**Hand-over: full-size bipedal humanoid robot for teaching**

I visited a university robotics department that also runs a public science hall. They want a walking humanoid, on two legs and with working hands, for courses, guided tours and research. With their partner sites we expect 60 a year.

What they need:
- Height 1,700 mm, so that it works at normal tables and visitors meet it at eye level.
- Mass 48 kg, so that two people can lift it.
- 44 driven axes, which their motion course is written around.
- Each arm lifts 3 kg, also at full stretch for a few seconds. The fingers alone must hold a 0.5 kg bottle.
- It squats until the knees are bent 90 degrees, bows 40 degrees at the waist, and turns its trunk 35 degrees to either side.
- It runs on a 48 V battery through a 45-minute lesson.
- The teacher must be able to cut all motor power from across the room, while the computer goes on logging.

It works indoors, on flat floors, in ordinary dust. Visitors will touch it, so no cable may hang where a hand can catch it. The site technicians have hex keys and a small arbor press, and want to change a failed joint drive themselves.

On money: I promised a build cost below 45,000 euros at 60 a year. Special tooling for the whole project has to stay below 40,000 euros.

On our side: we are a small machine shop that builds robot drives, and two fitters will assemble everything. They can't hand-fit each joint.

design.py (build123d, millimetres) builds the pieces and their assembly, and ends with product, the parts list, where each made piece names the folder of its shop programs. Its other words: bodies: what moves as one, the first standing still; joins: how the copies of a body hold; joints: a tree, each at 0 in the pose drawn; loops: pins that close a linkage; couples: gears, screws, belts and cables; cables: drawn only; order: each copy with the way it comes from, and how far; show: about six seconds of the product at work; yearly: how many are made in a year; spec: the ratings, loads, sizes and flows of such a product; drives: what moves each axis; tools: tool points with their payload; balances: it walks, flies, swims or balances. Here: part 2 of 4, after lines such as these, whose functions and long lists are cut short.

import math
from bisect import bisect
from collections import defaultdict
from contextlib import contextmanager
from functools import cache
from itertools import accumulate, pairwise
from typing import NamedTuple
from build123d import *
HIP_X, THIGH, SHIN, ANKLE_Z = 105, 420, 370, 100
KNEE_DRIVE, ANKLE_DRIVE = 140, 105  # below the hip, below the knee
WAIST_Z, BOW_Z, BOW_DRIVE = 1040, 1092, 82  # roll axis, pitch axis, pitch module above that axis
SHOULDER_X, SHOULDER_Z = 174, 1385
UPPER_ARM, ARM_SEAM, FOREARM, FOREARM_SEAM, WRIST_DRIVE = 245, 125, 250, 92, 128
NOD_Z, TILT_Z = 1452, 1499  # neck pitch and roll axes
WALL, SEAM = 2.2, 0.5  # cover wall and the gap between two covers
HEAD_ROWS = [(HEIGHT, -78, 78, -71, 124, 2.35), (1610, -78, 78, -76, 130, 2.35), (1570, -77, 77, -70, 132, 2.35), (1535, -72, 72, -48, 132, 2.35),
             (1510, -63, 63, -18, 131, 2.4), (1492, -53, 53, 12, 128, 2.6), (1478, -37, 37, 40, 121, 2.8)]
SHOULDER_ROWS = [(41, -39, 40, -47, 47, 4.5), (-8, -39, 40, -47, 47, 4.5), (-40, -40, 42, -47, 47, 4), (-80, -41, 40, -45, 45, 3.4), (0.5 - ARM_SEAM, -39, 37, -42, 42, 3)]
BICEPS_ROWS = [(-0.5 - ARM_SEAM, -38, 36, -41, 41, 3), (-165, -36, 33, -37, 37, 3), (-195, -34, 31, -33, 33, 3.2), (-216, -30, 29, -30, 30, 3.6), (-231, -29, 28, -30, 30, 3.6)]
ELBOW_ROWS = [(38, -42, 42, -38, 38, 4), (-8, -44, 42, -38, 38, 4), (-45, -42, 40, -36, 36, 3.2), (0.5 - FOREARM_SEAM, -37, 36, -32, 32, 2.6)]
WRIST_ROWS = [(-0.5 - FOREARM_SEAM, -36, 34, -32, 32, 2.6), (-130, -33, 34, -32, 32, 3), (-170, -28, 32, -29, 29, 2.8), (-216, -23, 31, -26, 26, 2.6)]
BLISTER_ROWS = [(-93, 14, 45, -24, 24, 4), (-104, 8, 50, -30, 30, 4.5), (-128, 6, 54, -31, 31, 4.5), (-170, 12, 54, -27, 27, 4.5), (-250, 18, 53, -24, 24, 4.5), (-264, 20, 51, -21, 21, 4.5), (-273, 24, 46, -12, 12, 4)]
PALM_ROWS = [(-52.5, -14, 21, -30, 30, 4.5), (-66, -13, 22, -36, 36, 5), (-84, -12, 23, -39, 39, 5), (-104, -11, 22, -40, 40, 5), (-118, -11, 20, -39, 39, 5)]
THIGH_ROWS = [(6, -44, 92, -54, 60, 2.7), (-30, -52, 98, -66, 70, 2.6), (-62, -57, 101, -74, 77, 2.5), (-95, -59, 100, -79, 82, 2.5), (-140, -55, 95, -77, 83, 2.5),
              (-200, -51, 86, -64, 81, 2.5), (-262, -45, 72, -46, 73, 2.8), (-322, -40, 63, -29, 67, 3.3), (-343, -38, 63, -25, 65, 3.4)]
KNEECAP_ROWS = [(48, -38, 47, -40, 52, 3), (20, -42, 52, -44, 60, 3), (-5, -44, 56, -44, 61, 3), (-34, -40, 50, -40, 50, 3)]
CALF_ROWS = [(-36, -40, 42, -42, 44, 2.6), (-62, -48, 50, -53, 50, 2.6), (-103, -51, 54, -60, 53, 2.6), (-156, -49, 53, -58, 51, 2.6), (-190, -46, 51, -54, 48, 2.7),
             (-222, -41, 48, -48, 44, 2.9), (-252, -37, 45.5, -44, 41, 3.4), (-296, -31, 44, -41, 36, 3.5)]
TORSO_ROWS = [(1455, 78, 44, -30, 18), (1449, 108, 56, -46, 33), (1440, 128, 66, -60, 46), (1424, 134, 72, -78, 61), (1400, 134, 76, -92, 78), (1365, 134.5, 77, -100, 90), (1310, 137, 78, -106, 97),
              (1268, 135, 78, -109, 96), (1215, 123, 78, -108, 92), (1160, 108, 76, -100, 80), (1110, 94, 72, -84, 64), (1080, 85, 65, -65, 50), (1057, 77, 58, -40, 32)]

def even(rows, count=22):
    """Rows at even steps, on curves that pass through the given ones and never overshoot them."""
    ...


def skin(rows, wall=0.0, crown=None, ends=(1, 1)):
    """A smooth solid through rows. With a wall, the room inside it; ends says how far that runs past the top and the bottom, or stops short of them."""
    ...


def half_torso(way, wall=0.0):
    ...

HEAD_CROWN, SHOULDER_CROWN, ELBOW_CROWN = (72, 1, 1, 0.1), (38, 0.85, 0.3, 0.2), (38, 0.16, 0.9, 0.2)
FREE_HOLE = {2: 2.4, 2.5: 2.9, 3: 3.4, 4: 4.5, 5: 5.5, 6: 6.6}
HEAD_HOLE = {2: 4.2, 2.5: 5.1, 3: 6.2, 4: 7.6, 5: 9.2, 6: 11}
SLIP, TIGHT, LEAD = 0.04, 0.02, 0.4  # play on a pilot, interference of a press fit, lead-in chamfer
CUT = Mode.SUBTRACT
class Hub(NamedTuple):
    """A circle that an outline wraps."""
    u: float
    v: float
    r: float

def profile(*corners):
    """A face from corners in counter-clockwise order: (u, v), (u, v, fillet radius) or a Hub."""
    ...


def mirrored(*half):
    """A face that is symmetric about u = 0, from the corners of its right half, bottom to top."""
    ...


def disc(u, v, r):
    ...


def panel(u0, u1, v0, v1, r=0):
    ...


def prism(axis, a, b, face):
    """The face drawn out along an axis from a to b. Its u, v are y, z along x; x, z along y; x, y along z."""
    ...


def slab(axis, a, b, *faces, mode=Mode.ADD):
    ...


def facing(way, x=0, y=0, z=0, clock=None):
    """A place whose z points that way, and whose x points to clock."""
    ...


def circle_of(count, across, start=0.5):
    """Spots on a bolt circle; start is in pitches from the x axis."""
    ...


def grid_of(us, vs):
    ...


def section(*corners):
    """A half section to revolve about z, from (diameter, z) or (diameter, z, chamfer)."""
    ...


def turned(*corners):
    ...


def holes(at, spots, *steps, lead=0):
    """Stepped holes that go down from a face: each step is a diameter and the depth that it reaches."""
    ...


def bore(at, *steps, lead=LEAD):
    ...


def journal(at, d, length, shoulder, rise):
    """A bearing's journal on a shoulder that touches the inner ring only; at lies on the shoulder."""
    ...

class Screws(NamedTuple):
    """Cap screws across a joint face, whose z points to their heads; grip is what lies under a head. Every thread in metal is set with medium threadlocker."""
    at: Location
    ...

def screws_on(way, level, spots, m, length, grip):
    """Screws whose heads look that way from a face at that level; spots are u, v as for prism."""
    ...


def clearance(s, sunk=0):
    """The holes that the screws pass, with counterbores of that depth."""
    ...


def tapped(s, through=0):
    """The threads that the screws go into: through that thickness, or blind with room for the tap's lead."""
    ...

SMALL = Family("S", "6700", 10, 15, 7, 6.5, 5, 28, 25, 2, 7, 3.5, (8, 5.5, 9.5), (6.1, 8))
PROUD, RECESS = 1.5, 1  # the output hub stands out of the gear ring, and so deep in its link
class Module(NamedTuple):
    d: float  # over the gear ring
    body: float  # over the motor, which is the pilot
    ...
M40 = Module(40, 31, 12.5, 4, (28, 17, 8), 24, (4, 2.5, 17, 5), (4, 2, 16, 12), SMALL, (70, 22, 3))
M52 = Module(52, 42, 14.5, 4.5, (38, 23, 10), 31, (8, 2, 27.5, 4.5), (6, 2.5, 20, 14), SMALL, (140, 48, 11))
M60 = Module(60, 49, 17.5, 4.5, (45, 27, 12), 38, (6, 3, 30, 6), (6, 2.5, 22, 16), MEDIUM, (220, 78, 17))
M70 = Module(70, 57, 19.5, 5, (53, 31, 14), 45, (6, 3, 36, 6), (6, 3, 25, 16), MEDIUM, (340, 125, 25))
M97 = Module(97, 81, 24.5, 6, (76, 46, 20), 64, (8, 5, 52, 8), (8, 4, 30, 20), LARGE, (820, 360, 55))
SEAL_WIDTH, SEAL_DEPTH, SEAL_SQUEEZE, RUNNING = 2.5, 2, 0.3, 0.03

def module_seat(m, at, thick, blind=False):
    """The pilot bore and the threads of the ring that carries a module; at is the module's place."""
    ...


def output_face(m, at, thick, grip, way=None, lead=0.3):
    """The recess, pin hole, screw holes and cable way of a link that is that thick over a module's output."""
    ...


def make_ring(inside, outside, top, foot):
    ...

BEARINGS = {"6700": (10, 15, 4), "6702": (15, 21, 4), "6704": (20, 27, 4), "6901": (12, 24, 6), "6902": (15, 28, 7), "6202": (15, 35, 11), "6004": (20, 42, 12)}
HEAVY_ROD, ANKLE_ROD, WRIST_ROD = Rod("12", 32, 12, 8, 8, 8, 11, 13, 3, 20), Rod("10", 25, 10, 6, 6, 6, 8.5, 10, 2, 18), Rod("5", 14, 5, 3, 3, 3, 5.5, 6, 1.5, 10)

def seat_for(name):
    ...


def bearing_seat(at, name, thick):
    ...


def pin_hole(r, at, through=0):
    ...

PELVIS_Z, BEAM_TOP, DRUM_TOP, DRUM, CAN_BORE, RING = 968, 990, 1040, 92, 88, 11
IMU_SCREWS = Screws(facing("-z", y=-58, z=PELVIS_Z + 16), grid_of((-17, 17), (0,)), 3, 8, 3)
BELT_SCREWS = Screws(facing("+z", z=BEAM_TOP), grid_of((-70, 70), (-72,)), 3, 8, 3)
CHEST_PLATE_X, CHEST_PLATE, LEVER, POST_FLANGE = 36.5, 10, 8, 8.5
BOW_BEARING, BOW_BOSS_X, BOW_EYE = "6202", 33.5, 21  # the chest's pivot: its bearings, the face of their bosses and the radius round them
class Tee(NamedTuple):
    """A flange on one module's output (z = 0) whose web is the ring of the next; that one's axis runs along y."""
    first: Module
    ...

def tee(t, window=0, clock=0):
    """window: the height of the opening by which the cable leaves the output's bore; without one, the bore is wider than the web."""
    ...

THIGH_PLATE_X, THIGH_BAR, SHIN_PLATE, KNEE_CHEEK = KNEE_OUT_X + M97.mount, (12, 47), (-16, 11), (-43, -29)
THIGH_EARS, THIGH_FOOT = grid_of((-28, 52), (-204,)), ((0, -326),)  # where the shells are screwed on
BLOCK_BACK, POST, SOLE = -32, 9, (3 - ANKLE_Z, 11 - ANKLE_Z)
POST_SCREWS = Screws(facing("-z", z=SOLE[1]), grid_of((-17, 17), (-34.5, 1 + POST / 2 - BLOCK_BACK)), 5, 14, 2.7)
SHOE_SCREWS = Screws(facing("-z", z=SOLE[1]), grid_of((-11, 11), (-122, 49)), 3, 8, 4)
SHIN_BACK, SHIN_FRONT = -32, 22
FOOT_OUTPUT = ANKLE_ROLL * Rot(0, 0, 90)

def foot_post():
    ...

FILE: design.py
def make_toe_post():
    with BuildPart() as post:
        slab("y", 31 - RECESS, 31 - RECESS + POST, foot_post())
        slab("y", 31 - RECESS, 31 - RECESS + POST, panel(-9, 9, -74, -40, 6), mode=CUT)
        output_face(M60, FOOT_OUTPUT, POST - RECESS, 4.5)
        tapped(POST_SCREWS._replace(spots=POST_SCREWS.spots[::2]))
    return post.part


def make_heel_post():
    with BuildPart() as post:
        slab("y", BLOCK_BACK - 1 - POST, BLOCK_BACK - 1, foot_post())
        slab("y", BLOCK_BACK - 1 - POST, BLOCK_BACK - 1, panel(-9, 9, -74, -40, 6), mode=CUT)
        bearing_seat(facing("+y", y=BLOCK_BACK - 1), "6902", POST)
        tapped(POST_SCREWS._replace(spots=POST_SCREWS.spots[1::2]))
    return post.part


def sole_outline(grow=0):
    return mirrored((20 + grow, -57 - grow, 17), (34 + grow, -12, 80), (35 + grow, 96, 80), (20 + grow, 149 + grow, 18))


def make_sole_plate():
    with BuildPart() as sole:
        slab("z", *SOLE, sole_outline())
        slab("z", SOLE[0] + 3, SOLE[1], panel(-26, 26, -24, 22, 8), panel(-26, 26, 50, 110, 8), mode=CUT)
        clearance(POST_SCREWS, SOLE[1] - SOLE[0] - POST_SCREWS.grip)
        clearance(SHOE_SCREWS, SOLE[1] - SOLE[0] - SHOE_SCREWS.grip)
    return sole.part


def make_sole_pad():
    with BuildPart() as pad:
        slab("z", -ANKLE_Z, SOLE[0], sole_outline(2))
        for s in (POST_SCREWS, SHOE_SCREWS):  # so that the foot comes apart with its pad on
            holes(facing("-z", z=-ANKLE_Z), s.spots, (HEAD_HOLE[s.m], ANKLE_Z + SOLE[0]))
    return pad.part


# ---------------------------------------------------------------- chest and neck, in the robot's frame
BOW_MODULE = facing("+x", M97.mount - CHEST_PLATE_X, z=BOW_Z + BOW_DRIVE)
CHEST_OUT, PLATE_HALF, TRAY, BEAM, BEAM_HALF = CHEST_PLATE_X + CHEST_PLATE, 45, (1226, 1234), (1391, 1403), 44
FLANK_Z, FLANK_X = (1153, 1181), 92
PLATE_BULGE = ((59, 1150, 8), (59, 1186, 8), (PLATE_HALF, 1214, 20))  # the plates' edge round the pitch module
BRACE_FOOT, BRACE_TOP = (41.5, 1139), (32, TRAY[0] - 0.5)  # the y and z of its rear corners, clear of the rod and the tray
SHOULDER_PITCH = facing("+x", 124, z=SHOULDER_Z, clock="-z")
NECK_YAW = facing("+z", z=BEAM[1] + M52.mount, clock="-y")
TRAY_SCREWS = screws_on("+x", CHEST_PLATE_X, grid_of((-36, 36), (sum(TRAY) / 2,)), 4, 14, 5.5)
BRACE_SCREWS = {way: screws_on(way, x, ((47, 1146), (53, 1187), (38, 1220)), 5, 20, CHEST_PLATE) for way, x in (("+x", CHEST_PLATE_X), ("-x", -CHEST_PLATE_X))}
FLANK_SCREWS = screws_on("-x", CHEST_OUT, grid_of((-53.5, 53.5), (1160, 1174)), 4, 14, 5.5)
BEAM_SCREWS = screws_on("+z", BEAM[0], grid_of((-41.5, 41.5), (-34, -12, 12, 34)), 4, 16, 7.5)
STRAP_FOOT, STRAP_EYE = (47, 61), (64, 1461)  # the strap lug's foot in x, and its eye in x and z, just above the shells
STRAP_SCREWS = screws_on("+z", BEAM[1], grid_of((sum(STRAP_FOOT) / 2,), (-15, 15)), 5, 14, 6)
UNIT_SCREWS = screws_on("+x", CHEST_OUT, grid_of((-38, 38), (1250, 1335)), 3, 12, 6.6)
RECEIVER_SCREWS = screws_on("+x", CHEST_OUT, [(u, BOW_Z + BOW_DRIVE + v) for u, v in circle_of(8, M97.circle)[0:4:3]], 4, 10, 2)
BATTERY, APRON, BATTERY_STOP = (72, 146, 112.5), (1349, 8), 14  # 26 cells of size 21700 in two layers; rubber feet under the aprons hold it down
BATTERY_SCREWS = screws_on("+z", TRAY[1], grid_of((-22, 22), (-BATTERY[1] / 2 - BATTERY_STOP / 2,)), 4, 14, 8)
BATTERY_FEET = [Pos(x, y, APRON[0]) for x, y in grid_of((-18, 18), (APRON[1] / 2 - BEAM_HALF, BEAM_HALF - APRON[1] / 2))]
PORT_ANGLE, PORT_Z, PORT_RUN = (30, 3), 1098, (-50, 4)  # behind the right flank's lower rim, where a finger reaches it from below
PORT_SCREWS = screws_on("+x", CHEST_OUT, grid_of((-18, -3), (PORT_Z + 24,)), 3, 10, PORT_ANGLE[1])
CHARGE_SOCKET, MAIN_SWITCH = (facing("-z", CHEST_OUT + 16, y, PORT_Z) for y in (-40, -19))
POWER_BOARD, SPACER = (88, 100, 1.6), 5
NECK_TEE = Tee(M52, M40, NOD_Z - NECK_YAW.position.Z, 4, 1.8, 6, 7)
NECK_PITCH = NECK_YAW * NECK_TEE.seat
NECK_ROLL = facing("-y", y=-20, z=TILT_Z, clock="+z")
HEAD_BAR = (1566, 1580)
TURNED_ROUND = Rot(0, 0, 180)


def make_chest_plate():
    """The right one. The left is the same, turned round, and carries the waist's pitch module."""
    with BuildPart() as plate:
        slab("x", CHEST_PLATE_X, CHEST_OUT, mirrored(Hub(0, BOW_Z, BOW_EYE), (30, 1122, 12), *PLATE_BULGE, (PLATE_HALF, BEAM[0])))
        slab("x", BOW_BOSS_X, CHEST_PLATE_X, disc(0, BOW_Z, BOW_EYE))
        slab("x", CHEST_PLATE_X, CHEST_OUT, panel(-29, 29, 1242, 1300, 8), panel(-29, 29, 1310, 1376, 8), mode=CUT)
        module_seat(M97, TURNED_ROUND * BOW_MODULE, CHEST_PLATE)
        bearing_seat(facing("-x", BOW_BOSS_X, z=BOW_Z), BOW_BEARING, CHEST_OUT - BOW_BOSS_X)
        clearance(BRACE_SCREWS["+x"])
        clearance(BRACE_SCREWS["-x"].moved(TURNED_ROUND))
        clearance(TRAY_SCREWS, CHEST_PLATE - TRAY_SCREWS.grip)
        clearance(FLANK_SCREWS, CHEST_PLATE - FLANK_SCREWS.grip)
        tapped(UNIT_SCREWS, CHEST_PLATE)
        tapped(PORT_SCREWS, CHEST_PLATE)
        tapped(BEAM_SCREWS._replace(spots=BEAM_SCREWS.spots[4:]))
    return plate.part


def make_chest_brace():
    """A shear web between the chest plates, in front of the pitch module: it carries the waist rod's thrust over to the right plate."""
    with BuildPart() as brace:
        slab("x", -CHEST_PLATE_X, CHEST_PLATE_X, profile(BRACE_FOOT, (BRACE_FOOT[0] + 7, BRACE_FOOT[1]), *PLATE_BULGE, (PLATE_HALF, BRACE_TOP[1]), BRACE_TOP,
                                                         *((y, BOW_Z + BOW_DRIVE) for y, _ in (BRACE_TOP, BRACE_FOOT))))
        slab("x", -CHEST_PLATE_X, CHEST_PLATE_X, disc(0, BOW_Z + BOW_DRIVE, M97.d / 2 + 1), mode=CUT)
        for s in BRACE_SCREWS.values():
            tapped(s)
    return brace.part


def make_battery_tray():
    """The battery slides in from behind, up to its front wall."""
    end = BATTERY[1] / 2
    with BuildPart() as tray:
        slab("z", *TRAY, panel(-CHEST_PLATE_X, CHEST_PLATE_X, -end - BATTERY_STOP, end + 4, 4) - panel(-20, 20, -60, 60, 8))
        slab("z", TRAY[1], TRAY[1] + 8, panel(-30, 30, end, end + 4))
        tapped(BATTERY_SCREWS, TRAY[1] - TRAY[0])
        for turn in (Location(), TURNED_ROUND):
            tapped(TRAY_SCREWS.moved(turn))
    return tray.part


def make_battery_stop():
    with BuildPart() as stop:
        slab("z", TRAY[1], TRAY[1] + BATTERY_SCREWS.grip, panel(-30, 30, -BATTERY[1] / 2 - BATTERY_STOP, -BATTERY[1] / 2))
        clearance(BATTERY_SCREWS)
    return stop.part


def make_port_angle():
    """Carries the main switch and the charging socket, which face down."""
    leg, thick = PORT_ANGLE
    with BuildPart() as angle:
        slab("y", *PORT_RUN, panel(CHEST_OUT, CHEST_OUT + leg, PORT_Z, PORT_Z + leg) - panel(CHEST_OUT + thick, CHEST_OUT + leg, PORT_Z + thick, PORT_Z + leg))
        bore(MAIN_SWITCH, (12.2, thick), lead=0)
        bore(CHARGE_SOCKET, (8.2, thick), lead=0)
        clearance(PORT_SCREWS)
    return angle.part


def make_main_switch():
    with BuildPart() as switch:
        revolve(section((0, 2), (8, 2), (8, 1.5), (14, 1.5, 0.5), (14, 0), (12, 0), (12, -10), (10, -10), (10, -18), (0, -18)), Axis.Z)
    return switch.part


def make_charge_socket():
    with BuildPart() as socket:
        revolve(section((0, -8), (5.7, -8), (5.7, 2), (10, 2), (10, 0), (8, 0), (8, -8), (6.5, -8), (6.5, -13), (0, -13)), Axis.Z)
    return socket.part


def make_nut(d, flats, high):
    with BuildPart() as nut:
        with BuildSketch():
            RegularPolygon(flats / 2, 6, major_radius=False)
            Circle(d / 2, mode=CUT)
        extrude(amount=high)
    return nut.part


def make_flank_bracket():
    """Bridges the pitch motor, and takes the shells' side screws."""
    with BuildPart() as bracket:
        slab("z", *FLANK_Z, profile((CHEST_OUT, -58), (76, -58, 6), (FLANK_X, -30, 6), (FLANK_X, 30, 6), (76, 58, 6), (CHEST_OUT, 58), (CHEST_OUT, 49), (72, 49, 6), (FLANK_X - 7, 28, 6),
                                    (FLANK_X - 7, -28, 6), (72, -49, 6), (CHEST_OUT, -49)))
        tapped(FLANK_SCREWS)
        for name in ("Chest shell", "Back shell"):
            tapped(COVER_SCREWS[name][1], 7)
    return bracket.part


def make_shoulder_beam():
    """Carries both shoulder pitch modules and the neck's; its aprons take the shells' top screws."""
    end = SHOULDER_PITCH.position.X - M70.mount
    with BuildPart() as beam:
        slab("z", *BEAM, panel(-end, end, -BEAM_HALF, BEAM_HALF) - panel(62, end - RING, -34, 34, 5) - panel(RING - end, -62, -34, 34, 5))
        slab("z", APRON[0], BEAM[0], panel(-28, 28, BEAM_HALF - APRON[1], BEAM_HALF), panel(-28, 28, -BEAM_HALF, APRON[1] - BEAM_HALF))
        for turn, side in ((Location(), 1), (TURNED_ROUND, -1)):
            slab("x", side * (end - RING), side * end, profile((BEAM_HALF, BEAM[0]), (BEAM_HALF, BEAM[1]), Hub(0, SHOULDER_Z, M70.d / 2), (-BEAM_HALF, BEAM[1]), (-BEAM_HALF, BEAM[0]), Hub(0, SHOULDER_Z, M70.d / 2)))
            module_seat(M70, turn * SHOULDER_PITCH * Rot(0, 0, 90), RING)
            tapped(STRAP_SCREWS.moved(turn), BEAM[1] - BEAM[0])
        module_seat(M52, NECK_YAW, BEAM[1] - BEAM[0])
        clearance(BEAM_SCREWS, BEAM[1] - BEAM[0] - BEAM_SCREWS.grip)
        for name in ("Chest shell", "Back shell"):
            tapped(COVER_SCREWS[name][0], 8)
    return beam.part


def make_strap_lug():
    """Stands on the shoulder beam and out of the shells; the gantry's strap hooks into its eye."""
    with BuildPart() as lug:
        slab("z", BEAM[1], BEAM[1] + STRAP_SCREWS.grip, panel(*STRAP_FOOT, -22, 22, 4))
        slab("y", -6, 6, profile((STRAP_FOOT[0], BEAM[1]), (STRAP_FOOT[1], BEAM[1]), Hub(*STRAP_EYE, 11)) - disc(*STRAP_EYE, 5.5))
        clearance(STRAP_SCREWS)
    return lug.part


def make_neck_base():
    with BuildPart() as base:
        tee(NECK_TEE, 7.5)
    return base.part


def make_neck_arm():
    """Stands on the pitch module's output, on the right, and holds the roll module."""
    face, ring = NECK_PITCH.position.X, -20 + M40.mount
    with BuildPart() as arm:
        slab("x", face + 2, face + 10, profile(Hub(0, NOD_Z, 15), Hub(0, TILT_Z, 10)))
        slab("x", face - RECESS, face + 2, disc(0, NOD_Z, 15))
        slab("y", ring, -ring, profile((face + 2, TILT_Z - 20, 3.5), (face + 2, TILT_Z - 26), (face + 4, TILT_Z - 26), (face + 4, TILT_Z), (face + 2, TILT_Z), (face + 2, TILT_Z + 9), Hub(0, TILT_Z, M40.d / 2)))
        module_seat(M40, NECK_ROLL, -2 * ring)
        output_face(M40, NECK_PITCH, 10, 5.5)
    return arm.part


def make_head_bracket():
    with BuildPart() as bracket:
        slab("y", -26, -20 + RECESS, mirrored(Hub(0, TILT_Z, 19), (18, TILT_Z + 10), (18, HEAD_BAR[0])))
        slab("y", -26, 22, mirrored((18, TILT_Z + 28), (18, HEAD_BAR[0] - 4, 6), (36, HEAD_BAR[0] - 4), (40, HEAD_BAR[0], 6), (62, HEAD_BAR[0]), (62, HEAD_BAR[1])))
        slab("y", -22, 22, panel(-14, 14, TILT_Z + 32, HEAD_BAR[1] - 5, 6), mode=CUT)
        output_face(M40, NECK_ROLL, 6, 3.3)
        clearance(*COVER_SCREWS["Head shell"], HEAD_BAR[1] - HEAD_BAR[0] - COVER_SCREWS["Head shell"][0].grip)
    return bracket.part


def make_battery():
    wide, deep, high = BATTERY
    with BuildPart() as battery:
        slab("y", -deep / 2, deep / 2, panel(-wide / 2, wide / 2, TRAY[1], TRAY[1] + high, 4))
        slab("y", -deep / 2 - 8, -deep / 2, panel(-16, 0, 1318, 1326, 2), panel(8, 24, 1266, 1274, 2))  # the XT60 outlet, and the socket for the switch's and the charger's leads
    return battery.part


def make_computer():
    with BuildPart() as computer:
        slab("x", CHEST_OUT, CHEST_OUT + UNIT_SCREWS.grip, panel(-44, 44, 1243, 1342, 4))
        slab("x", CHEST_OUT, CHEST_OUT + 22, panel(-44, 44, 1256, 1329, 2))
        slab("x", CHEST_OUT + 22, CHEST_OUT + 35, *(panel(y - 1, y + 1, 1264, 1322) for y in range(-28, 29, 7)))
        slab("y", -44, -36, panel(CHEST_OUT + 5, CHEST_OUT + 19, 1260, 1276), *(panel(x, x + 5, z, z + 12.5) for x in (CHEST_OUT + 5, CHEST_OUT + 13) for z in (1282, 1300)), mode=CUT)  # RJ45 and USB A
        clearance(UNIT_SCREWS)
    return computer.part


def make_stop_receiver():
    z = BOW_Z + BOW_DRIVE + 17
    with BuildPart() as receiver:
        slab("x", CHEST_OUT, CHEST_OUT + RECEIVER_SCREWS.grip, panel(-46, 46, z - 7, z + 24, 3))
        slab("x", CHEST_OUT, CHEST_OUT + 20, panel(-32, 32, z - 7, z + 24, 3))
        clearance(RECEIVER_SCREWS)
    return receiver.part


def make_attitude_sensor():
    with BuildPart() as sensor:
        slab("z", PELVIS_Z + 13, PELVIS_Z + 16, panel(-21, 21, -70, -46, 3))
        slab("z", PELVIS_Z + 4, PELVIS_Z + 13, panel(-12, 12, -70, -46, 2))
        clearance(IMU_SCREWS)
    return sensor.part


def make_power_board():
    wide, high, thick = POWER_BOARD
    with BuildPart() as board:
        slab("z", 0, thick, panel(-wide / 2, wide / 2, -high / 2, high / 2, 3))
        holes(Pos(0, 0, thick), POWER_HOLES, (3.2, thick))
        holes(Pos(0, 0, thick), [(18.4, 26.75)], (2.4, thick))  # the fuse holder's peg
    return board.part


POWER_HOLES = grid_of((-38, 38), (-42.5, 42.5))
POWER_SOCKETS = {"right leg": (20, -42), "left leg": (0, -42), "waist": (-20, -42), "right arm": (20, 42), "left arm": (0, 42), "neck": (-20, 42), "battery": (35, 26), "computer": (-37, 14), "stop": (-37, -24)}
POWER_AT = TURNED_ROUND * facing("+x", CHEST_OUT + SPACER, z=1292.5)


# ---------------------------------------------------------------- arm
class Stirrup(NamedTuple):
    """A link that hangs on one module's output (along y) and holds the twist module below it."""
    top: Module
    low: Module
    face: float  # the top module's output
    drop: float  # down to the twist module's
    half: float
    back: float  # the far cheek, which takes the cover's screws

    output = property(lambda s: facing("+y", y=s.face, clock="+z"))
    seat = property(lambda s: facing("-z", z=-s.drop, clock="+y"))
    screws = property(lambda s: s.top.out_screws(2.8).moved(s.output))


SHOULDER_TEE, ELBOW_TEE = Tee(M70, M70, SHOULDER_X - 124, 7, 7, 11, 11), Tee(M60, M60, UPPER_ARM - ARM_SEAM, 7, 7, 8, 82)
WRIST_TEE = Tee(M52, M52, WRIST_DRIVE - FOREARM_SEAM, 5, 5, 6, 9)
UPPER_STIRRUP = Stirrup(M70, M60, SHOULDER_TEE.seat.position.Y, ARM_SEAM, 20, -36)
LOWER_STIRRUP = Stirrup(M60, M52, ELBOW_TEE.seat.position.Y, FOREARM_SEAM, 15, -34.5)
STIRRUP_PLATE, STIRRUP_RING, CHEEK = 6, 9, 5
ACROSS = Rot(0, 0, -90)  # turns a stirrup's axis from fore-aft to across
ARM_TWIST, FOREARM_TWIST = UPPER_STIRRUP.seat, facing("-z", z=-FOREARM_SEAM, clock="+y")
WRIST_PLATE, WRIST_LEVER_X, WRIST_RING, TONGUE = (21.5, 35), 40.5, 13, (10, 7.6, 3.5)
WRIST_ROLL = facing("+y", y=WRIST_RING / 2 + M40.mount, clock="+z")
WRIST_PIN = facing("+x", WRIST_LEVER_X, WRIST_ROD.throw)
LEVER_SCREW = screws_on("+x", WRIST_PLATE[1] + TONGUE[2], [(0, 0)], 3, 8, WRIST_LEVER_X - WRIST_PLATE[1] - TONGUE[2])
WRIST_CRANK = WRIST_LEVER_X - WRIST_TEE.seat.position.Y
WRIST_CRANK_GRIP = WRIST_CRANK - 2.5
WRIST_STOP = Hub(-8, 0, 4)  # on the crank, opposite its pin


def make_shoulder_yoke():
    with BuildPart() as yoke:
        tee(SHOULDER_TEE, 9)
    return yoke.part


def stirrup(s, covers, turn):
    out, floor = s.face + STIRRUP_PLATE, s.low.mount - s.drop
    top, cheek = floor + STIRRUP_RING, -s.top.hub / 2 - 1.5
    slab("x", -s.half, s.half, profile((s.back, floor), (out, floor), (out, top + 10), (s.face - RECESS, top + 10), (s.face - RECESS, top, 5), (s.back + CHEEK, top, 5), (s.back + CHEEK, cheek), (s.back, cheek)))
    slab("y", s.face - RECESS, out, mirrored((s.half, top + 8), (s.half, -s.top.hub * 0.7, 12), Hub(0, 0, s.top.hub / 2 + 3)))
    slab("z", floor, top, profile((s.half, s.back), (s.half, s.back + CHEEK, 6), Hub(0, 0, s.low.d / 2), (s.half, out - CHEEK, 6), (s.half, out), (-s.half, out), (-s.half, out - CHEEK, 6), Hub(0, 0, s.low.d / 2),
                                  (-s.half, s.back + CHEEK, 6), (-s.half, s.back)))
    module_seat(s.low, s.seat, STIRRUP_RING + 5)
    output_face(s.top, s.output, STIRRUP_PLATE, s.screws.grip, lead=0)
    for name, thick in zip(covers, (STIRRUP_PLATE + RECESS, CHEEK)):
        tapped(COVER_SCREWS[name][0].moved(turn), thick)


def make_upper_arm_link():
    with BuildPart() as link:
        stirrup(UPPER_STIRRUP, ("Shoulder front", "Shoulder back"), Location())
    return link.part


def make_elbow_bracket():
    with BuildPart() as bracket:
        tee(ELBOW_TEE, 16)
        slab("y", -4, 4, panel(-12, 12, 37, 59, 5), mode=CUT)
        for name in ("Biceps outer", "Biceps inner"):
            tapped(COVER_SCREWS[name][0].moved(ARM_TWIST.inverse()), ELBOW_TEE.web)
    return bracket.part


def make_forearm_link():
    with BuildPart() as link:
        stirrup(LOWER_STIRRUP, ("Elbow outer", "Elbow inner"), ACROSS.inverse())
    return link.part


def make_forearm_frame():
    """Drawn on the twist module's output, y outward: the wrist pitch module's ring, then a box that steps out to the wrist's bearings."""
    t, end, half = WRIST_TEE, FOREARM - FOREARM_SEAM, 15
    with BuildPart() as frame:
        slab("y", -t.web / 2, t.web / 2, mirrored(Hub(0, t.reach, M52.d / 2), (half, 64, 8), (half, 70)))
        slab("x", -half, half, profile((-t.web / 2, 66), (WRIST_PLATE[1], 66), (WRIST_PLATE[1], end), (WRIST_PLATE[0], end), (WRIST_PLATE[0], 122, 10), (-t.web / 2, 112)))
        slab("x", -half, half, panel(t.web / 2, WRIST_PLATE[1] - 6, 71, 108, 5), mode=CUT)
        slab("y", *WRIST_PLATE, disc(0, end, half))
        tee(t, 7, 90)
        for way, y in zip(("-y", "+y"), WRIST_PLATE):
            bore(facing(way, y=y, z=end), (seat_for("6901"), BEARINGS["6901"][2]), (21, 7), lead=0.3)
        for name in ("Wrist shell", "Rod cover"):
            s = COVER_SCREWS[name][0].moved(FOREARM_TWIST.inverse())
            tapped(s._replace(spots=tuple({(way * u, v) for u, v in s.spots for way in (1, -1)})), 6)
    return frame.part


def tongue(grow=0):
    return panel(-TONGUE[0] / 2 - grow, TONGUE[0] / 2 + grow, -TONGUE[1] / 2 - grow, TONGUE[1] / 2 + grow, 2)


def make_wrist_block():
    """The roll module's ring, with the pitch journal and a tongue for its lever."""
    with BuildPart() as block:
        half = WRIST_RING / 2
        slab("y", -half, half, profile((WRIST_PLATE[0] - 0.5, -9), (WRIST_PLATE[0] - 0.5, 9), Hub(0, 0, M40.d / 2)))
        slab("x", WRIST_PLATE[0] - 0.5, WRIST_PLATE[0], disc(0, 0, 7.25) & panel(-half, half, -9, 9))
        journal(facing("+x", WRIST_PLATE[0]), 12, WRIST_PLATE[1] - WRIST_PLATE[0], 12.5, 0.5)
        slab("x", WRIST_PLATE[1] - 1, WRIST_PLATE[1] + TONGUE[2], tongue())
        module_seat(M40, WRIST_ROLL, WRIST_RING)
        tapped(LEVER_SCREW)
    return block.part


def make_wrist_lever():
    with BuildPart() as lever:
        slab("x", WRIST_PLATE[1] + 0.5, WRIST_LEVER_X, profile(Hub(0, 0, 9.5), Hub(WRIST_ROD.throw, 0, WRIST_ROD.eye)))
        slab("x", WRIST_PLATE[1], WRIST_PLATE[1] + 0.5, disc(0, 0, 7.25))
        slab("x", WRIST_PLATE[1], WRIST_PLATE[1] + TONGUE[2], tongue(SLIP / 2), mode=CUT)
        clearance(LEVER_SCREW)
        pin_hole(WRIST_ROD, WRIST_PIN, WRIST_LEVER_X - WRIST_PLATE[1] - 0.5)
    return lever.part


# ---------------------------------------------------------------- hand, in the wrist's frame
YOKE_FOOT, PALM_PLATE, PALM_TOP, SHELF = (-52, -47), (10, 13), -64, -61
PALM_SCREWS = screws_on("+z", YOKE_FOOT[0], grid_of((-4.5, 4.5), (-16, 6)), 3, 8, 1.8)
KNUCKLES = [Pos(7, y, z) for y, z in ((25.5, -130), (8.5, -133), (-8.5, -131), (-25.5, -127))]
PHALANX, FINGER_HALF, FINGER_GAP, LUG, FINGER_PIN, FINGER_LINK = 42, 7, 4.5, (-4.3, 3), 2, (3.15, 4.15)
PRINT_PRESS = 0.05  # a pin's interference in nylon; in metal the ridges beside its grooves hold it in a hole of its own size
ROD_X, FINGER_SWING, ANCHOR, CURL = -7, 80, (4.5, -3), (-4.5, -3)  # the link runs from the anchor on the base to the curl pin on the tip
SERVO, SERVO_SCREWS = (12, 11, 20, 62), screws_on("+x", -1, grid_of((0,), (26, 54)), 2, 10, 7)
FINGER_BEND, THUMB_BEND, THUMB_SWING, THUMB_LEAN = 8, 27, 45, 27
THUMB_AXIS = Pos(-15, 26, PALM_TOP)
THUMB_KNUCKLE = Pos(50, 0, -44) * Rot(0, -THUMB_LEAN, 0)  # from the swing motor's face, x outward
THUMB_SHAFT, THUMB_HUB = 4, (5.5, 11.5)
THUMB_SET_SCREW = facing("+y", y=SERVO[1] / 2, z=sum(THUMB_HUB) / 2)
THUMB_SCREWS = Screws(THUMB_AXIS, grid_of((0,), (-4.5, 4.5)), 2, 5, SHELF - PALM_TOP)
HAND_BOARD, HAND_BOARD_AT = (42, 43, 1), facing("+x", 15.5, z=-94)
HAND_SOCKETS = {"feed": (-6, 17), "little": (-15, 17), "ring": (-15, 9), "middle": (2, 17), "index": (9, 17), "thumb": (16, 17), "thumb swing": (16, 9)}
HAND_BOARD_SCREWS = Screws(HAND_BOARD_AT, grid_of((-17, 17), (0,)), 2, 5, HAND_BOARD[2])
HAND_PORT, WRIST_CHEEK = (0, -6), (-30, -26)
WRIST_CHEEK_SCREWS = screws_on("-y", WRIST_CHEEK[1], grid_of((-5.5, 5.5), (-43.6,)), 2, 5, 1.8)


def yoke_cheek():
    return mirrored((10, YOKE_FOOT[0]), (10, YOKE_FOOT[1] + 6, 8), Hub(0, 0, 20))


def make_hand_yoke():
    front, back = WRIST_ROLL.position.Y - RECESS, WRIST_CHEEK[1]
    with BuildPart() as yoke:
        slab("y", front, front + 6, yoke_cheek())
        slab("x", -10, 10, profile((back, YOKE_FOOT[0]), (front + 2, YOKE_FOOT[0]), (front + 2, -42), (front, -42), (front, YOKE_FOOT[1], 3.5), (back + 4, YOKE_FOOT[1], 2.5), (back + 4, -41.5), (back, -41.5)))
        output_face(M40, WRIST_ROLL, 5, 2.3)
        clearance(PALM_SCREWS, YOKE_FOOT[1] - YOKE_FOOT[0] - PALM_SCREWS.grip)
        tapped(WRIST_CHEEK_SCREWS, 4)
        holes(Pos(0, 0, YOKE_FOOT[1]), [HAND_PORT], (SMALL.cable_way, 5))
    return yoke.part


def make_wrist_cheek():
    """Closes the yoke behind the roll module, and covers its plugs."""
    with BuildPart() as cheek:
        slab("y", *WRIST_CHEEK, yoke_cheek() - disc(0, 0, 3.5))
        clearance(WRIST_CHEEK_SCREWS, WRIST_CHEEK[1] - WRIST_CHEEK[0] - WRIST_CHEEK_SCREWS.grip)
    return cheek.part


def make_palm_frame():
    x, y = THUMB_AXIS.position.X, THUMB_AXIS.position.Y
    with BuildPart() as palm:
        slab("x", *PALM_PLATE, mirrored((32, -116, 4), (32, -68, 10), (23, YOKE_FOOT[0])))
        slab("z", PALM_TOP, YOKE_FOOT[0], panel(-9, PALM_PLATE[1], -22, 11))
        slab("z", PALM_TOP, SHELF, profile((-9, 0), (PALM_PLATE[0], 0), (PALM_PLATE[0], 18), (x + 7, 18, 3), Hub(x, y + 1, 7), (x - 6, 16, 3), (-9, 8, 4)))
        slab("x", PALM_PLATE[1], HAND_BOARD_AT.position.X, *(disc(u, HAND_BOARD_AT.position.Z, 2.5) for u, _ in HAND_BOARD_SCREWS.spots))
        for at in KNUCKLES:
            holes(at * facing("+x", PALM_PLATE[1] - 7), SERVO_SCREWS.spots, (FREE_HOLE[2], 3))
        tapped(PALM_SCREWS, YOKE_FOOT[0] - PALM_TOP)
        tapped(HAND_BOARD_SCREWS, HAND_BOARD_AT.position.X - PALM_PLATE[0])
        holes(Pos(0, 0, YOKE_FOOT[0]), [HAND_PORT], (SMALL.cable_way, 12))
        slab("x", *PALM_PLATE, panel(-11, -1, -71, -65, 2.5), mode=CUT)
        bore(THUMB_AXIS * Pos(0, 0, SHELF - PALM_TOP), (THUMB_SHAFT + 0.1, SHELF - PALM_TOP), lead=0)
        clearance(THUMB_SCREWS)
        for name in ("Hand back", "Palm cover"):
            tapped(COVER_SCREWS[name][0], 3)
    return palm.part


def pin_holes(spots, d, a, b):
    slab("y", a, b, *(disc(*p, d / 2) for p in spots), mode=CUT)


def make_finger_base():
    """A finger's frame: the knuckle is the origin, x its back; the servo lies under this bar."""
    with BuildPart() as base:
        slab("y", *LUG, profile((3, SERVO[3] - 3), (-1, SERVO[3] - 3), (-1, 8, 4), Hub(0, 0, 4), Hub(*ANCHOR, 2.4), (3, 8, 4)))
        pin_holes([(0, 0)], FINGER_PIN + SLIP, *LUG)
        pin_holes([ANCHOR], FINGER_PIN, *LUG)
        holes(facing("+x", 3), SERVO_SCREWS.spots, (FREE_HOLE[2], 4))
    return base.part


def lever_spot(out):
    """So far out along the slot in which the servo's pin runs."""
    return -out * math.cos(math.radians(FINGER_SWING / 2)), -out * math.sin(math.radians(FINGER_SWING / 2))


def lever_slot(play):
    return profile(Hub(*lever_spot(-ROD_X - 0.4), FINGER_PIN / 2 + play), Hub(*lever_spot(9.5), FINGER_PIN / 2 + play))


def make_phalanx():
    with BuildPart() as phalanx:
        slab("y", -FINGER_HALF, FINGER_HALF, profile(Hub(0, 0, 5.5), Hub(*lever_spot(9.5), 2.8), (-5, -13, 3), Hub(0, -PHALANX, 5), (6.5, -30, 20), (6.5, -10, 20)))
        slab("y", -FINGER_GAP, FINGER_GAP, panel(-15, 15, -PHALANX - 10, 10) - panel(5, 15, -31, -12), mode=CUT)
        slab("y", -FINGER_HALF, FINGER_HALF, lever_slot(SLIP), mode=CUT)
        pin_holes([(0, 0), (0, -PHALANX)], FINGER_PIN, -FINGER_HALF, FINGER_HALF)
    return phalanx.part


def finger_tip(top, length, curl):
    """Two tapering joints in one, from top down; the second is bent toward the palm by curl."""
    knee, half = top - length * 0.42, FINGER_HALF - 0.5
    rows = [(top, -5.5, 6, -half, half, 4), (knee, -5.7, 5.5, -half, half, 3.4)]
    rows += [(top - length + up, -curl * share - r, -curl * share + r, -r * 1.2, r * 1.2, 2.8) for up, share, r in ((6, 0.85, 5), (2, 1, 3.7), (0, 1.05, 1.8))]
    add(skin(rows))
    slab("y", -FINGER_HALF, FINGER_HALF, panel(3.6, 9, knee - 0.6, knee + 0.6), panel(-9, -4.2, knee - 0.6, knee + 0.6), mode=CUT)  # the crease of the last joint, which is fixed


def make_finger_tip():
    with BuildPart() as tip:
        finger_tip(-8.5, 46, 13)
        slab("y", *LUG, profile(Hub(0, 0, 4.3), Hub(*CURL, 2.6), (-4, -11), (4.3, -11)))
        pin_holes([(0, 0)], FINGER_PIN + 0.15, *LUG)
        pin_holes([CURL], FINGER_PIN - PRINT_PRESS, *LUG)
    return tip.part


def make_thumb_tip():
    with BuildPart() as tip:
        finger_tip(-11, 42, 4)
        for a, b in ((LUG[1] + 0.2, FINGER_HALF), (-FINGER_HALF, LUG[0] - 0.2)):
            slab("y", a, b, profile(Hub(0, 0, 5.5), Hub(*lever_spot(9.5), 2.9), (-4, -16), (5, -16)))
        slab("y", -FINGER_HALF, FINGER_HALF, lever_slot(0.1), mode=CUT)
        pin_holes([(0, 0)], FINGER_PIN - PRINT_PRESS, -FINGER_HALF, FINGER_HALF)
    return tip.part


LINK_LENGTH = math.dist(ANCHOR, (CURL[0], CURL[1] - PHALANX))

def make_finger_link():
    with BuildPart() as link:
        slab("y", *FINGER_LINK, mirrored(Hub(0, -LINK_LENGTH, 2.2), (1.2, 4 - LINK_LENGTH, 2), (1.2, -4, 2), Hub(0, 0, 2.2)))
        pin_holes([(0, 0), (0, -LINK_LENGTH)], FINGER_PIN + SLIP, *FINGER_LINK)
    return link.part


def make_servo_case():
    deep, wide, foot, top = SERVO
    with BuildPart() as case:
        slab("z", foot, top, panel(-1 - deep, -1, -wide / 2, wide / 2, 1.5))
        bore(facing("-z", ROD_X, z=foot), (4 + 2 * RUNNING, 22), lead=0)
        holes(SERVO_SCREWS.at, SERVO_SCREWS.spots, (2, 3.6))
    return case.part


def make_servo_rod():
    """Its pin's hole is the origin."""
    with BuildPart() as rod:
        slab("z", -2.4, 31, disc(0, 0, 2))
        pin_holes([(0, 0)], FINGER_PIN, -3, 3)
    return rod.part


def make_thumb_motor():
    with BuildPart() as motor:
        slab("z", -26, 0, panel(-5, 5, -6, 6, 1.5))
        bore(Location(), (THUMB_SHAFT + 2 * RUNNING, 5), lead=0)
        holes(Location(), THUMB_SCREWS.spots, (2, 2.8))
    return motor.part


def make_thumb_shaft():
    with BuildPart() as shaft:
        slab("z", -5, THUMB_HUB[1], disc(0, 0, THUMB_SHAFT / 2))
        slab("z", 4, THUMB_HUB[1], panel(THUMB_SHAFT / 2 - 0.5, 3, -3, 3), mode=CUT)
    return shaft.part


def make_thumb_root():
    """A set screw, from either side, holds it on the swing motor's D shaft; the thumb's bar and servo are screwed to its back."""
    on_back = lambda x, z: tuple((THUMB_KNUCKLE * Pos(x, 0, z)).position)[::2]
    (foot, top), half = THUMB_HUB, SERVO[1] / 2
    with BuildPart() as root:
        slab("y", -half, half, profile((-4.5, foot), (7, foot, 2), on_back(-9, SERVO[3] + 0.7), (*on_back(3, SERVO[3] + 0.7), 1.6), on_back(3, 20), on_back(6, 20), (*on_back(6, SERVO[3] + 6), 4), (8, top), (-4.5, top)))
        bore(Pos(0, 0, top), (THUMB_SHAFT + SLIP / 2, top - foot), lead=0)
        bore(THUMB_SET_SCREW, (3, 2 * half), lead=0)
        holes(THUMB_KNUCKLE * facing("+x", 6), SERVO_SCREWS.spots, (FREE_HOLE[2], 3))
    return root.part


def make_hand_board():
    wide, high, thick = HAND_BOARD
    with BuildPart() as board:
        slab("z", 0, thick, panel(-wide / 2, wide / 2, -high / 2, high / 2, 3))
        holes(Pos(0, 0, thick), HAND_BOARD_SCREWS.spots, (2.2, thick))
    return board.part


# ---------------------------------------------------------------- covers, cut from the skin; at this number only the torso's are moulded, and the others are printed in PA12
class Boss(NamedTuple):
    """A round swelling with a dish and a light ring in its face."""
    at: Location
    foot: float
    top: float
    height: float
    ring: tuple


EAR = Boss(facing("+x", 80, 9, 1584), 84, 54, 14, (37, 46))
THIGH_BOSS = Boss(facing("+x", 116, z=-KNEE_DRIVE), 122, 88, 50, (61, 72))
CALF_BOSS = Boss(facing("-x", -63, z=-ANKLE_DRIVE), 96, 56, 30, (37, 46))
RING_SUNK, RING_THICK, PAD, FAR = 1.5, 2, 2, 200
SHELL_SIDES = (1160, 1175)
COVER_SCREWS = {
    "Head shell": [screws_on("-z", HEAD_BAR[1], grid_of((-55, 55), (-6, 14)), 3, 8, 4)],
    "Chest shell": [screws_on("+y", BEAM_HALF, grid_of((-20, 20), (1370,)), 3, 8, 2.5), *(screws_on(way, x, grid_of((18,), SHELL_SIDES), 3, 8, 2.2) for way, x in (("+x", FLANK_X), ("-x", -FLANK_X)))],
    "Back shell": [screws_on("-y", -BEAM_HALF, grid_of((-20, 20), (1356, 1371)), 3, 8, 2.5), *(screws_on(way, x, grid_of((-18,), SHELL_SIDES), 3, 8, 2.2) for way, x in (("+x", FLANK_X), ("-x", -FLANK_X)))],
    "Belt": [BELT_SCREWS],
    "Shoulder front": [screws_on("+y", UPPER_STIRRUP.face + STIRRUP_PLATE, grid_of((-10, 10), (-48, -60)), 2.5, 6, 2)],
    "Shoulder back": [screws_on("-y", UPPER_STIRRUP.back, grid_of((-12, 12), (-28, -38)), 2.5, 6, 2)],
    "Biceps outer": [screws_on("+x", ELBOW_TEE.web / 2, grid_of((-7, 7), (-155, -191)), 2.5, 6, 2)],
    "Biceps inner": [screws_on("-x", -ELBOW_TEE.web / 2, grid_of((-15.5, 15.5), (-191,)), 2.5, 6, 2)],
    "Elbow outer": [screws_on("+x", LOWER_STIRRUP.face + STIRRUP_PLATE, grid_of((-7, 7), (-25, -38)), 2.5, 6, 2)],
    "Elbow inner": [screws_on("-x", LOWER_STIRRUP.back, grid_of((-7, 7), (-25,)), 2.5, 6, 2)],
    "Wrist shell": [screws_on("-x", -WRIST_TEE.web / 2, grid_of((9,), (-172, -192)), 2.5, 6, 2)],
    "Rod cover": [screws_on("+x", WRIST_PLATE[1], grid_of((-9,), (-172, -192)), 2.5, 6, 2)],
    "Hand back": [screws_on("+x", PALM_PLATE[1], grid_of((-26, 26), (-89,)), 2, 5, 2.6)],
    "Palm cover": [screws_on("-x", PALM_PLATE[0], grid_of((0,), (-78, -110)), 2, 20, 17)],
    "Thigh outer": [screws_on("+x", THIGH_PLATE_X + RING, THIGH_EARS, 3, 8, 3), screws_on("+x", THIGH_BAR[1], THIGH_FOOT, 3, 8, 3)],
    "Thigh inner": [screws_on("-x", THIGH_PLATE_X, THIGH_EARS, 3, 8, 3), screws_on("-x", THIGH_BAR[0], THIGH_FOOT, 3, 8, 3)],
    "Kneecap": [screws_on("+y", 31, grid_of((30,), (12 - THIGH, 31 - THIGH)), 3, 8, 3)],
    **{name: [screws_on("-y", SHIN_BACK, grid_of((x,), (-170, -252)), 3, 8, 3), screws_on("+y", SHIN_FRONT, grid_of((x,), (-192, -268)), 3, 8, 3)] for name, x in (("Calf inner", -10.5), ("Calf outer", 5.5))},
    "Shoe": [SHOE_SCREWS],
}
INSERTED = ("Head shell", "Shoe")


def posts(name):
    """A cover's screw bosses, from the frame outward past the skin."""
    return [turned((0, 0), (s.m + 3, 0), (s.m + 3, max(s.grip - 1.2, 0.2)), (HEAD_HOLE[s.m] + 2.4, max(s.grip - 0.7, 0.7)), (HEAD_HOLE[s.m] + 2.4, 90), (0, 90)).moved(s.at * Pos(*p))
            for s in COVER_SCREWS[name] for p in s.spots]


def beyond(axis, level, way):
    """Everything on one side of a seam."""
    return prism(axis, level + way * SEAM / 2, level + way * FAR, panel(-2000, 2000, -2000, 2000))


def shell(name, outside, room, keep):
    """The skin less the room inside it, on one side of its seam, with its screw bosses."""
    bosses = posts(name)
    add(outside & keep.fuse(*bosses))
    add(room.cut(*bosses), mode=CUT)
    for s in COVER_SCREWS[name]:
        clearance(s, 90)


def swelling(b, wall=0.0):
    return turned((0, -b.height), (b.foot - 2 * wall, -b.height), (b.top + 8 - 2 * wall, -4 - wall), (b.top - 2 * wall, -wall * 2.2), (0, -wall * 2.2)).moved(b.at)


def dish(b):
    inside, outside = b.ring
    add(turned((0, 1), (outside + 0.3, 1), (outside + 0.3, -RING_SUNK), (inside - 0.3, -RING_SUNK), (inside - 0.3, -0.2), (inside - 2, -0.2), (inside - 9, -2.6), (0, -2.6)).moved(b.at), mode=CUT)


def sunk(rows, depth, edge, run, crown=None):
    """The layer of skin by which a panel round a limb's inner side is sunk. edge gives the x of its rim at each z, where a bevel of that run leads down."""
    fine, wires = even(rows, 200), []
    for z, x in edge:
        _, x0, x1, y0, y1, n = min(fine, key=lambda r: abs(r[0] - z))
        mid, half = (y0 + y1) / 2, lambda x: (y1 - y0) / 2 * (1 - abs((2 * x - x0 - x1) / (x1 - x0)) ** n) ** (1 / n)
        side = [(x - 1.3 * run, half(x - 1.3 * run) - 1.3 * depth), (x + 0.5 * run, half(x + 0.5 * run) + 0.5 * depth), (x + 0.5 * run, 110), (-90, 110)]
        wires.append(Wire.make_polygon([(u, mid + v, z) for u, v in side] + [(u, mid - v, z) for u, v in side[::-1]]))
    return Solid.make_loft(wires, ruled=True) - skin(rows, depth, crown)


def lining(rows, depth, edge, crown=None):
    """What keeps the wall's thickness behind a sunk panel."""
    top, foot, rim = edge[0][0] + 3, edge[-1][0] - 3, max(x for _, x in edge) + 3
    return prism("y", -FAR, FAR, panel(-90, rim, foot, top)) - skin(rows, WALL + depth - 0.4, crown, (2, 2))


def make_light_ring(b):
    # White acrylic with no lamp behind it
    return make_ring(*b.ring, RING_THICK, 0)


def make_head_shell():
    """A mask, open behind from the ears down."""
    ears, (s,) = [EAR, EAR._replace(at=TURNED_ROUND * Pos(0, -18) * EAR.at)], COVER_SCREWS["Head shell"]
    ledges = [prism("z", HEAD_BAR[1], HEAD_BAR[1] + 7, panel(a, b, -12, 20)) for a, b in ((49, 90), (-90, -49))]
    with BuildPart() as head:
        add(skin(HEAD_ROWS, crown=HEAD_CROWN).fuse(*map(swelling, ears)))
        add(skin(HEAD_ROWS, WALL, HEAD_CROWN, (0, -WALL)).cut(*ledges), mode=CUT)
        slab("x", -FAR, FAR, profile((-100, 1610), (-100, 1400), (80, 1400), (80, 1478), (26, 1542, 10), (-10, 1550, 22), (-28, 1578, 20), (-36, 1602, 10)), mode=CUT)
        for ear in ears:
            dish(ear)
        holes(s.at, s.spots, (4, 5.5))
    return head.part


def torso_panel(way, top, sunk_by, wall=0.0):
    """What cuts the bevelled panel into the torso's front (way 1) or back, from top down."""
    rows, wires = even(TORSO_ROWS, 200), []
    for drop in (-4, 1, 7, 14, 21, 28, 36, 48, *range(65, top - 1035, 22)):
        row = min(rows, key=lambda r: abs(r[0] - (top - drop)))
        z, y = top - drop + wall, row[4 if way > 0 else 3] * way
        half = min(row[2] - 12, 64) - 14 * (1 - min(drop + 4, 40) / 40) ** 3 + wall
        floor = y + 1.5 - (sunk_by + 1.5) * min((drop + 4) / 32, 1) - wall * 1.1
        wires.append(Wire.make_polygon([(x, way * v, z) for x, v in ((-half, floor), (half, floor), (half + 24, floor + 14), (-half - 24, floor + 14))]))
    return Solid.make_loft(wires)


def neck_scoop(way, wall=0.0):
    """A collar that falls away from the neck, to the front or to the back."""
    dips = ((0, 1438), (12, 1436), (28, 1431), (45, 1421), (62, 1408), (84, 1392)) if way > 0 else ((0, 1438), (18, 1436), (36, 1433.4), (54, 1429), (70, 1422), (86, 1411), (104, 1398))
    return Solid.make_loft([Wire.make_circle(105 + wall * 1.3, Plane((0, way * y, z + 105), x_dir=(0, 0, 1), z_dir=(0, 1, 0))) for y, z in dips])


def tapered(way, near, far, face, growth):
    """A face in x and z drawn out from the torso's seam, from near to far; it grows by that much a millimetre."""
    plane = Plane.XZ.offset(-way * near)
    return Solid.extrude_taper(plane.location * face, Vector(0, way * (far - near), 0), -math.degrees(math.atan(growth)))


def torso_skin(way, wall=0.0):
    """One shell's outside as a solid, or with a wall, the room in it."""
    body, top = half_torso(way, wall), TORSO_ROWS[0][0] - 0.3 - wall
    if way > 0:
        housing = prism("x", -60, 60, profile((80, 1311 + wall), (99 - 0.45 * wall, 1312 + wall), (107 - 1.15 * wall, 1321 + 0.2 * wall, 1.5), (80 - 1.1 * wall, 1380)))
        body = body.fuse(housing & prism("z", 1300, 1400, mirrored((49 - wall, 70), (47 - wall, 110))))
    roof = prism("x", -FAR, FAR, profile(*[(-way * 10, top + 0.3), (way * 60, top - 1.8), (way * 60, top + 20), (-way * 10, top + 20)][::way]))
    return body - torso_panel(way, *TORSO_PANELS[way], wall) - neck_scoop(way, wall) - roof


TORSO_WALL, TORSO_PANELS, DRAFT, SHUT_OFF = 2.5, {1: (1290, 7), -1: (1224, 7)}, 0.01, 0.05  # slopes: of ribs and bosses, and where the mould's halves meet


def waist_openings(way):
    """The shell's lower rim and its arch over the waist. At the back the flanks rise, and clear the roll module as the waist turns."""
    rim = ((-10, 1057), (120, 1063.5)) if way > 0 else ((-10, 1057), (14.5, 1058), (24, 1074, 30), (56, 1090, 30), (120, 1093))
    arch = panel(-47.5, 47.5, 1000, 1100, 16) if way > 0 else panel(-53, 53, 1000, 1093.5, 31)
    return [prism("x", -FAR, FAR, profile(*[(way * y, *rest) for y, *rest in ((-10, 1040), (120, 1040), *rim[::-1])][::way])), tapered(way, 20, 120, arch, SHUT_OFF)]


def torso_notches():
    """For the neck, the shoulders and the strap lugs; each shell has half of each."""
    strap = prism("z", 1400, 1520, profile((50, -7.2), (75, -7.2), (76, 0), (75, 7.2), (50, 7.2), (49, 0)))  # widest at the seam, for the mould
    return [prism("z", 1400, 1520, disc(0, 0, 38)), prism("x", 100, FAR, disc(0, SHOULDER_Z, 39)), prism("x", -FAR, -100, disc(0, SHOULDER_Z, 39)), strap, strap.moved(TURNED_ROUND)]


def top_screw_bosses(name, wall):
    """The bosses of a shell's top screws; with no wall, the holes in them."""
    s, length = COVER_SCREWS[name][0], 80
    d = HEAD_HOLE[s.m] + 2 * wall
    foot = ((d, 0),) if wall else ((FREE_HOLE[s.m], 0), (FREE_HOLE[s.m] + 0.1, s.grip), (d, s.grip))
    return [turned((0, 0), *foot, (d + 4 * DRAFT * length, length), (0, length)).moved(s.at * Pos(*p)) for p in s.spots]


@cache
def torso_room(name, way):
    """The room in a shell, less its bosses, and a ribbed tab on each flank that takes the side screws."""
    middle, grip = sum(SHELL_SIDES) / 2, COVER_SCREWS[name][1].grip
    plate, rib = (FLANK_X + 0.2, FLANK_X + grip - 0.12, middle - 14, middle + 14), (FLANK_X + 1, 130, middle - 0.6, middle + 0.6)
    tabs = [tapered(way, 9, 110, panel(*sorted((side * a, side * b)), low, high), DRAFT) for side in (1, -1) for a, b, low, high in (plate, rib)]
    return torso_skin(way, TORSO_WALL).cut(*top_screw_bosses(name, 1.8), *tabs)


def make_torso_shell(name, way):
    with BuildPart() as half:
        add(torso_skin(way) & beyond("y", 0, way))
        add(torso_room(name, way), mode=CUT)
        add(waist_openings(way) + torso_notches() + top_screw_bosses(name, 0), mode=CUT)
        for s in COVER_SCREWS[name][1:]:
            holes(s.at * Pos(0, 0, 30), s.spots, (HEAD_HOLE[s.m], 25), (FREE_HOLE[s.m], 31))
    return half.part


def make_belt():
    """The curved band round the back of the pelvis."""
    wide, deep, top = 156, 110, 1015
    with BuildSketch(Plane.XY.offset(PELVIS_Z)) as plan:
        for inset_by, mode in ((0, Mode.ADD), (2.5, CUT)):
            with BuildSketch(mode=mode):
                Ellipse(wide - inset_by, deep - inset_by)
                split(bisect_by=Plane.XZ, keep=Keep.TOP)
                Rectangle(2 * (wide - inset_by), 20, align=(Align.CENTER, Align.MIN))
    with BuildPart() as belt:
        extrude(plan.sketch, top - PELVIS_Z)
        for side in (1, -1):
            slab("z", BEAM_TOP, BEAM_TOP + BELT_SCREWS.grip, profile((side * 60, -64), (side * 60, -100), (side * 84, -91.5), (side * 84, -64)))
        slab("y", -FAR, 0, disc(0, WAIST_Z, DRUM / 2 + 1), mode=CUT)
        clearance(BELT_SCREWS)
    return belt.part


@cache
def skins(name):
    rows, crown = {"shoulder": (SHOULDER_ROWS, SHOULDER_CROWN), "biceps": (BICEPS_ROWS, None), "elbow": (ELBOW_ROWS, ELBOW_CROWN), "wrist": (WRIST_ROWS, None), "palm": (PALM_ROWS, None),
                   "thigh": (THIGH_ROWS, None), "calf": (CALF_ROWS, None), "kneecap": (KNEECAP_ROWS, None)}[name]
    return skin(rows, crown=crown), skin(rows, WALL, crown)


def make_shoulder_cover(name, way):
    (outside, room), edge = skins("shoulder"), ((-54, 9), (-56, 13), (-61, 15), (-85, 15), (-108, 15), (-116, 12), (-119, 6))
    with BuildPart() as half:
        shell(name, outside, room - lining(SHOULDER_ROWS, PAD, edge, SHOULDER_CROWN), beyond("y", 0, way))
        slab("x", 0, FAR, panel(-23, 23, -29, 60, 4), mode=CUT)  # the slot in which the shoulder yoke swings
        slab("x", -FAR, 0, panel(-23, 23, -34, 60, 4), mode=CUT)
        add(sunk(SHOULDER_ROWS, PAD, edge, 3, SHOULDER_CROWN), mode=CUT)
    return half.part


ELBOW_BARREL, BARREL_X = 33.5, (-26, 24)


def make_biceps_cover(name, way):
    """Ends in the barrel round the elbow's module."""
    (outside, room), edge = skins("biceps"), ((-129, 7), (-133, 11), (-154, 11), (-162, 8), (-167, 2), (-170, -7))
    barrel = lambda wall: prism("x", BARREL_X[0] - 5 * wall, BARREL_X[1] + 5 * wall, disc(0, -UPPER_ARM, ELBOW_BARREL - wall))
    with BuildPart() as half:
        shell(name, outside.fuse(barrel(0)), (room - lining(BICEPS_ROWS, PAD, edge)).fuse(barrel(WALL)), beyond("x", 0, way))
        for a, b in ((-FAR, BARREL_X[0]), (BARREL_X[1], FAR)):
            slab("x", a, b, disc(0, -UPPER_ARM, 42), mode=CUT)
        add(sunk(BICEPS_ROWS, PAD, edge, 3), mode=CUT)
    return half.part


def make_elbow_cover(name, way):
    with BuildPart() as half:
        shell(name, *skins("elbow"), beyond("x", 0, way))
        # The front is cut deeper than the back, so that the elbow bends its full range
        slab("y", 0, FAR, panel(BARREL_X[0] - 1.5, BARREL_X[1] + 1.5, -46, 60, 5), mode=CUT)
        slab("y", -FAR, 0, panel(BARREL_X[0] - 1.5, BARREL_X[1] + 1.5, -17, 60, 5), mode=CUT)
        slab("x", -FAR, FAR, profile((36, 0), (27, -24, 30), (31, -44), (60, -48), (60, 60), (-20, 60), (-20, 39), (0, 39)) - disc(0, 0, 38.6), mode=CUT)
    return half.part


def make_wrist_cover(name, way):
    """The outer half swells into a long blister over the wrist's crank and rod."""
    outside, room = skins("wrist")
    with BuildPart() as half:
        shell(name, outside.fuse(skin(BLISTER_ROWS)), room.fuse(skin(BLISTER_ROWS, WALL, ends=(-WALL, -WALL))), beyond("x", 3, way))
        slab("y", -FAR, FAR, profile((-60, WRIST_ROWS[-1][0] + 1), (-60, -300), (32, -300), (32, -232), (22, WRIST_ROWS[-1][0] + 1, 8)), mode=CUT)
    return half.part


def make_hand_cover(name, way):
    with BuildPart() as half:
        shell(name, *skins("palm"), beyond("x", 7, way))
        slab("z", -91, -40, panel(-30, -7.5, 6, 50, 3), mode=CUT)  # for the thumb's motor
        slab("z", PALM_TOP - 4, -40, panel(-30, 7, 22, 50), mode=CUT)  # and its ledge
    return half.part


def make_thigh_shell(name, way):
    outside, room = skins("thigh")
    edge = ((-104, 33), (-108, 39), (-118, 41), (-145, 39), (-175, 36), (-205, 33), (-235, 30), (-262, 27), (-285, 23), (-297, 17), (-304, 6))
    with BuildPart() as half:
        if way > 0:
            outside, room = outside.fuse(swelling(THIGH_BOSS)), room.fuse(swelling(THIGH_BOSS, WALL))
        shell(name, outside, room - lining(THIGH_ROWS, 4, edge), beyond("x", 20, way))
        add(sunk(THIGH_ROWS, 4, edge, 10), mode=CUT)
        slab("y", -FAR, FAR, profile((-70, -76), (-30, -62, 40), (25, -17, 30), (56, -3, 30), (82, -12, 30), (110, -46), (110, 50), (-70, 50)), mode=CUT)
        slab("x", -FAR, FAR, profile((-100, -92), (-60, -86, 30), (-38, -56, 40), (0, -22, 40), (28, 12), (-100, 12)), mode=CUT)
        slab("y", -FAR, FAR, panel(-70, -8, -360, -336), mode=CUT)
        for a, b in ((14, FAR), (-FAR, -8)):
            slab("y", a, b, panel(-14, 50, -360, -320, 4), mode=CUT)
        if way > 0:
            dish(THIGH_BOSS)
    return half.part


def make_kneecap():
    outside, room = (s.moved(Pos(0, 0, -THIGH)) for s in skins("kneecap"))
    with BuildPart() as cap:
        shell("Kneecap", outside, room, prism("x", -FAR, FAR, profile((12, -60 - THIGH), (90, -60 - THIGH), (90, 60 - THIGH), (37, 60 - THIGH), (33.5, 10 - THIGH), (12, 10 - THIGH)) - disc(0, -THIGH, 34)))
    return cap.part


def make_calf_shell(name, way):
    outside, room = skins("calf")
    edge = ((-37, 27), (-62, 27), (-100, 27), (-140, 27), (-180, 26), (-215, 25), (-238, 23), (-247, 19), (-252, 11))
    cheek = prism("y", -FAR, FAR, panel(-FAR, -15, -186, 0))  # the inner side stands at its full height
    with BuildPart() as half:
        room = room - lining(CALF_ROWS, 2.8, edge).cut(cheek.moved(Pos(-3, 0, 3)))
        if way < 0:
            outside, room = outside.fuse(swelling(CALF_BOSS)), room.fuse(swelling(CALF_BOSS, WALL))
        shell(name, outside, room, beyond("x", -2.5, way))
        add(sunk(CALF_ROWS, 2.8, edge, 9) - cheek, mode=CUT)
        slab("x", -FAR, FAR, profile((-70, -38), (-10, -40, 40), (26, -56, 30), (70, -58), (70, 0), (-70, 0)), mode=CUT)
        slab("y", -FAR, FAR, profile((18, -310), (70, -310), (70, -268), (24, -268, 6)), mode=CUT)
        if way < 0:
            dish(CALF_BOSS)
    return half.part
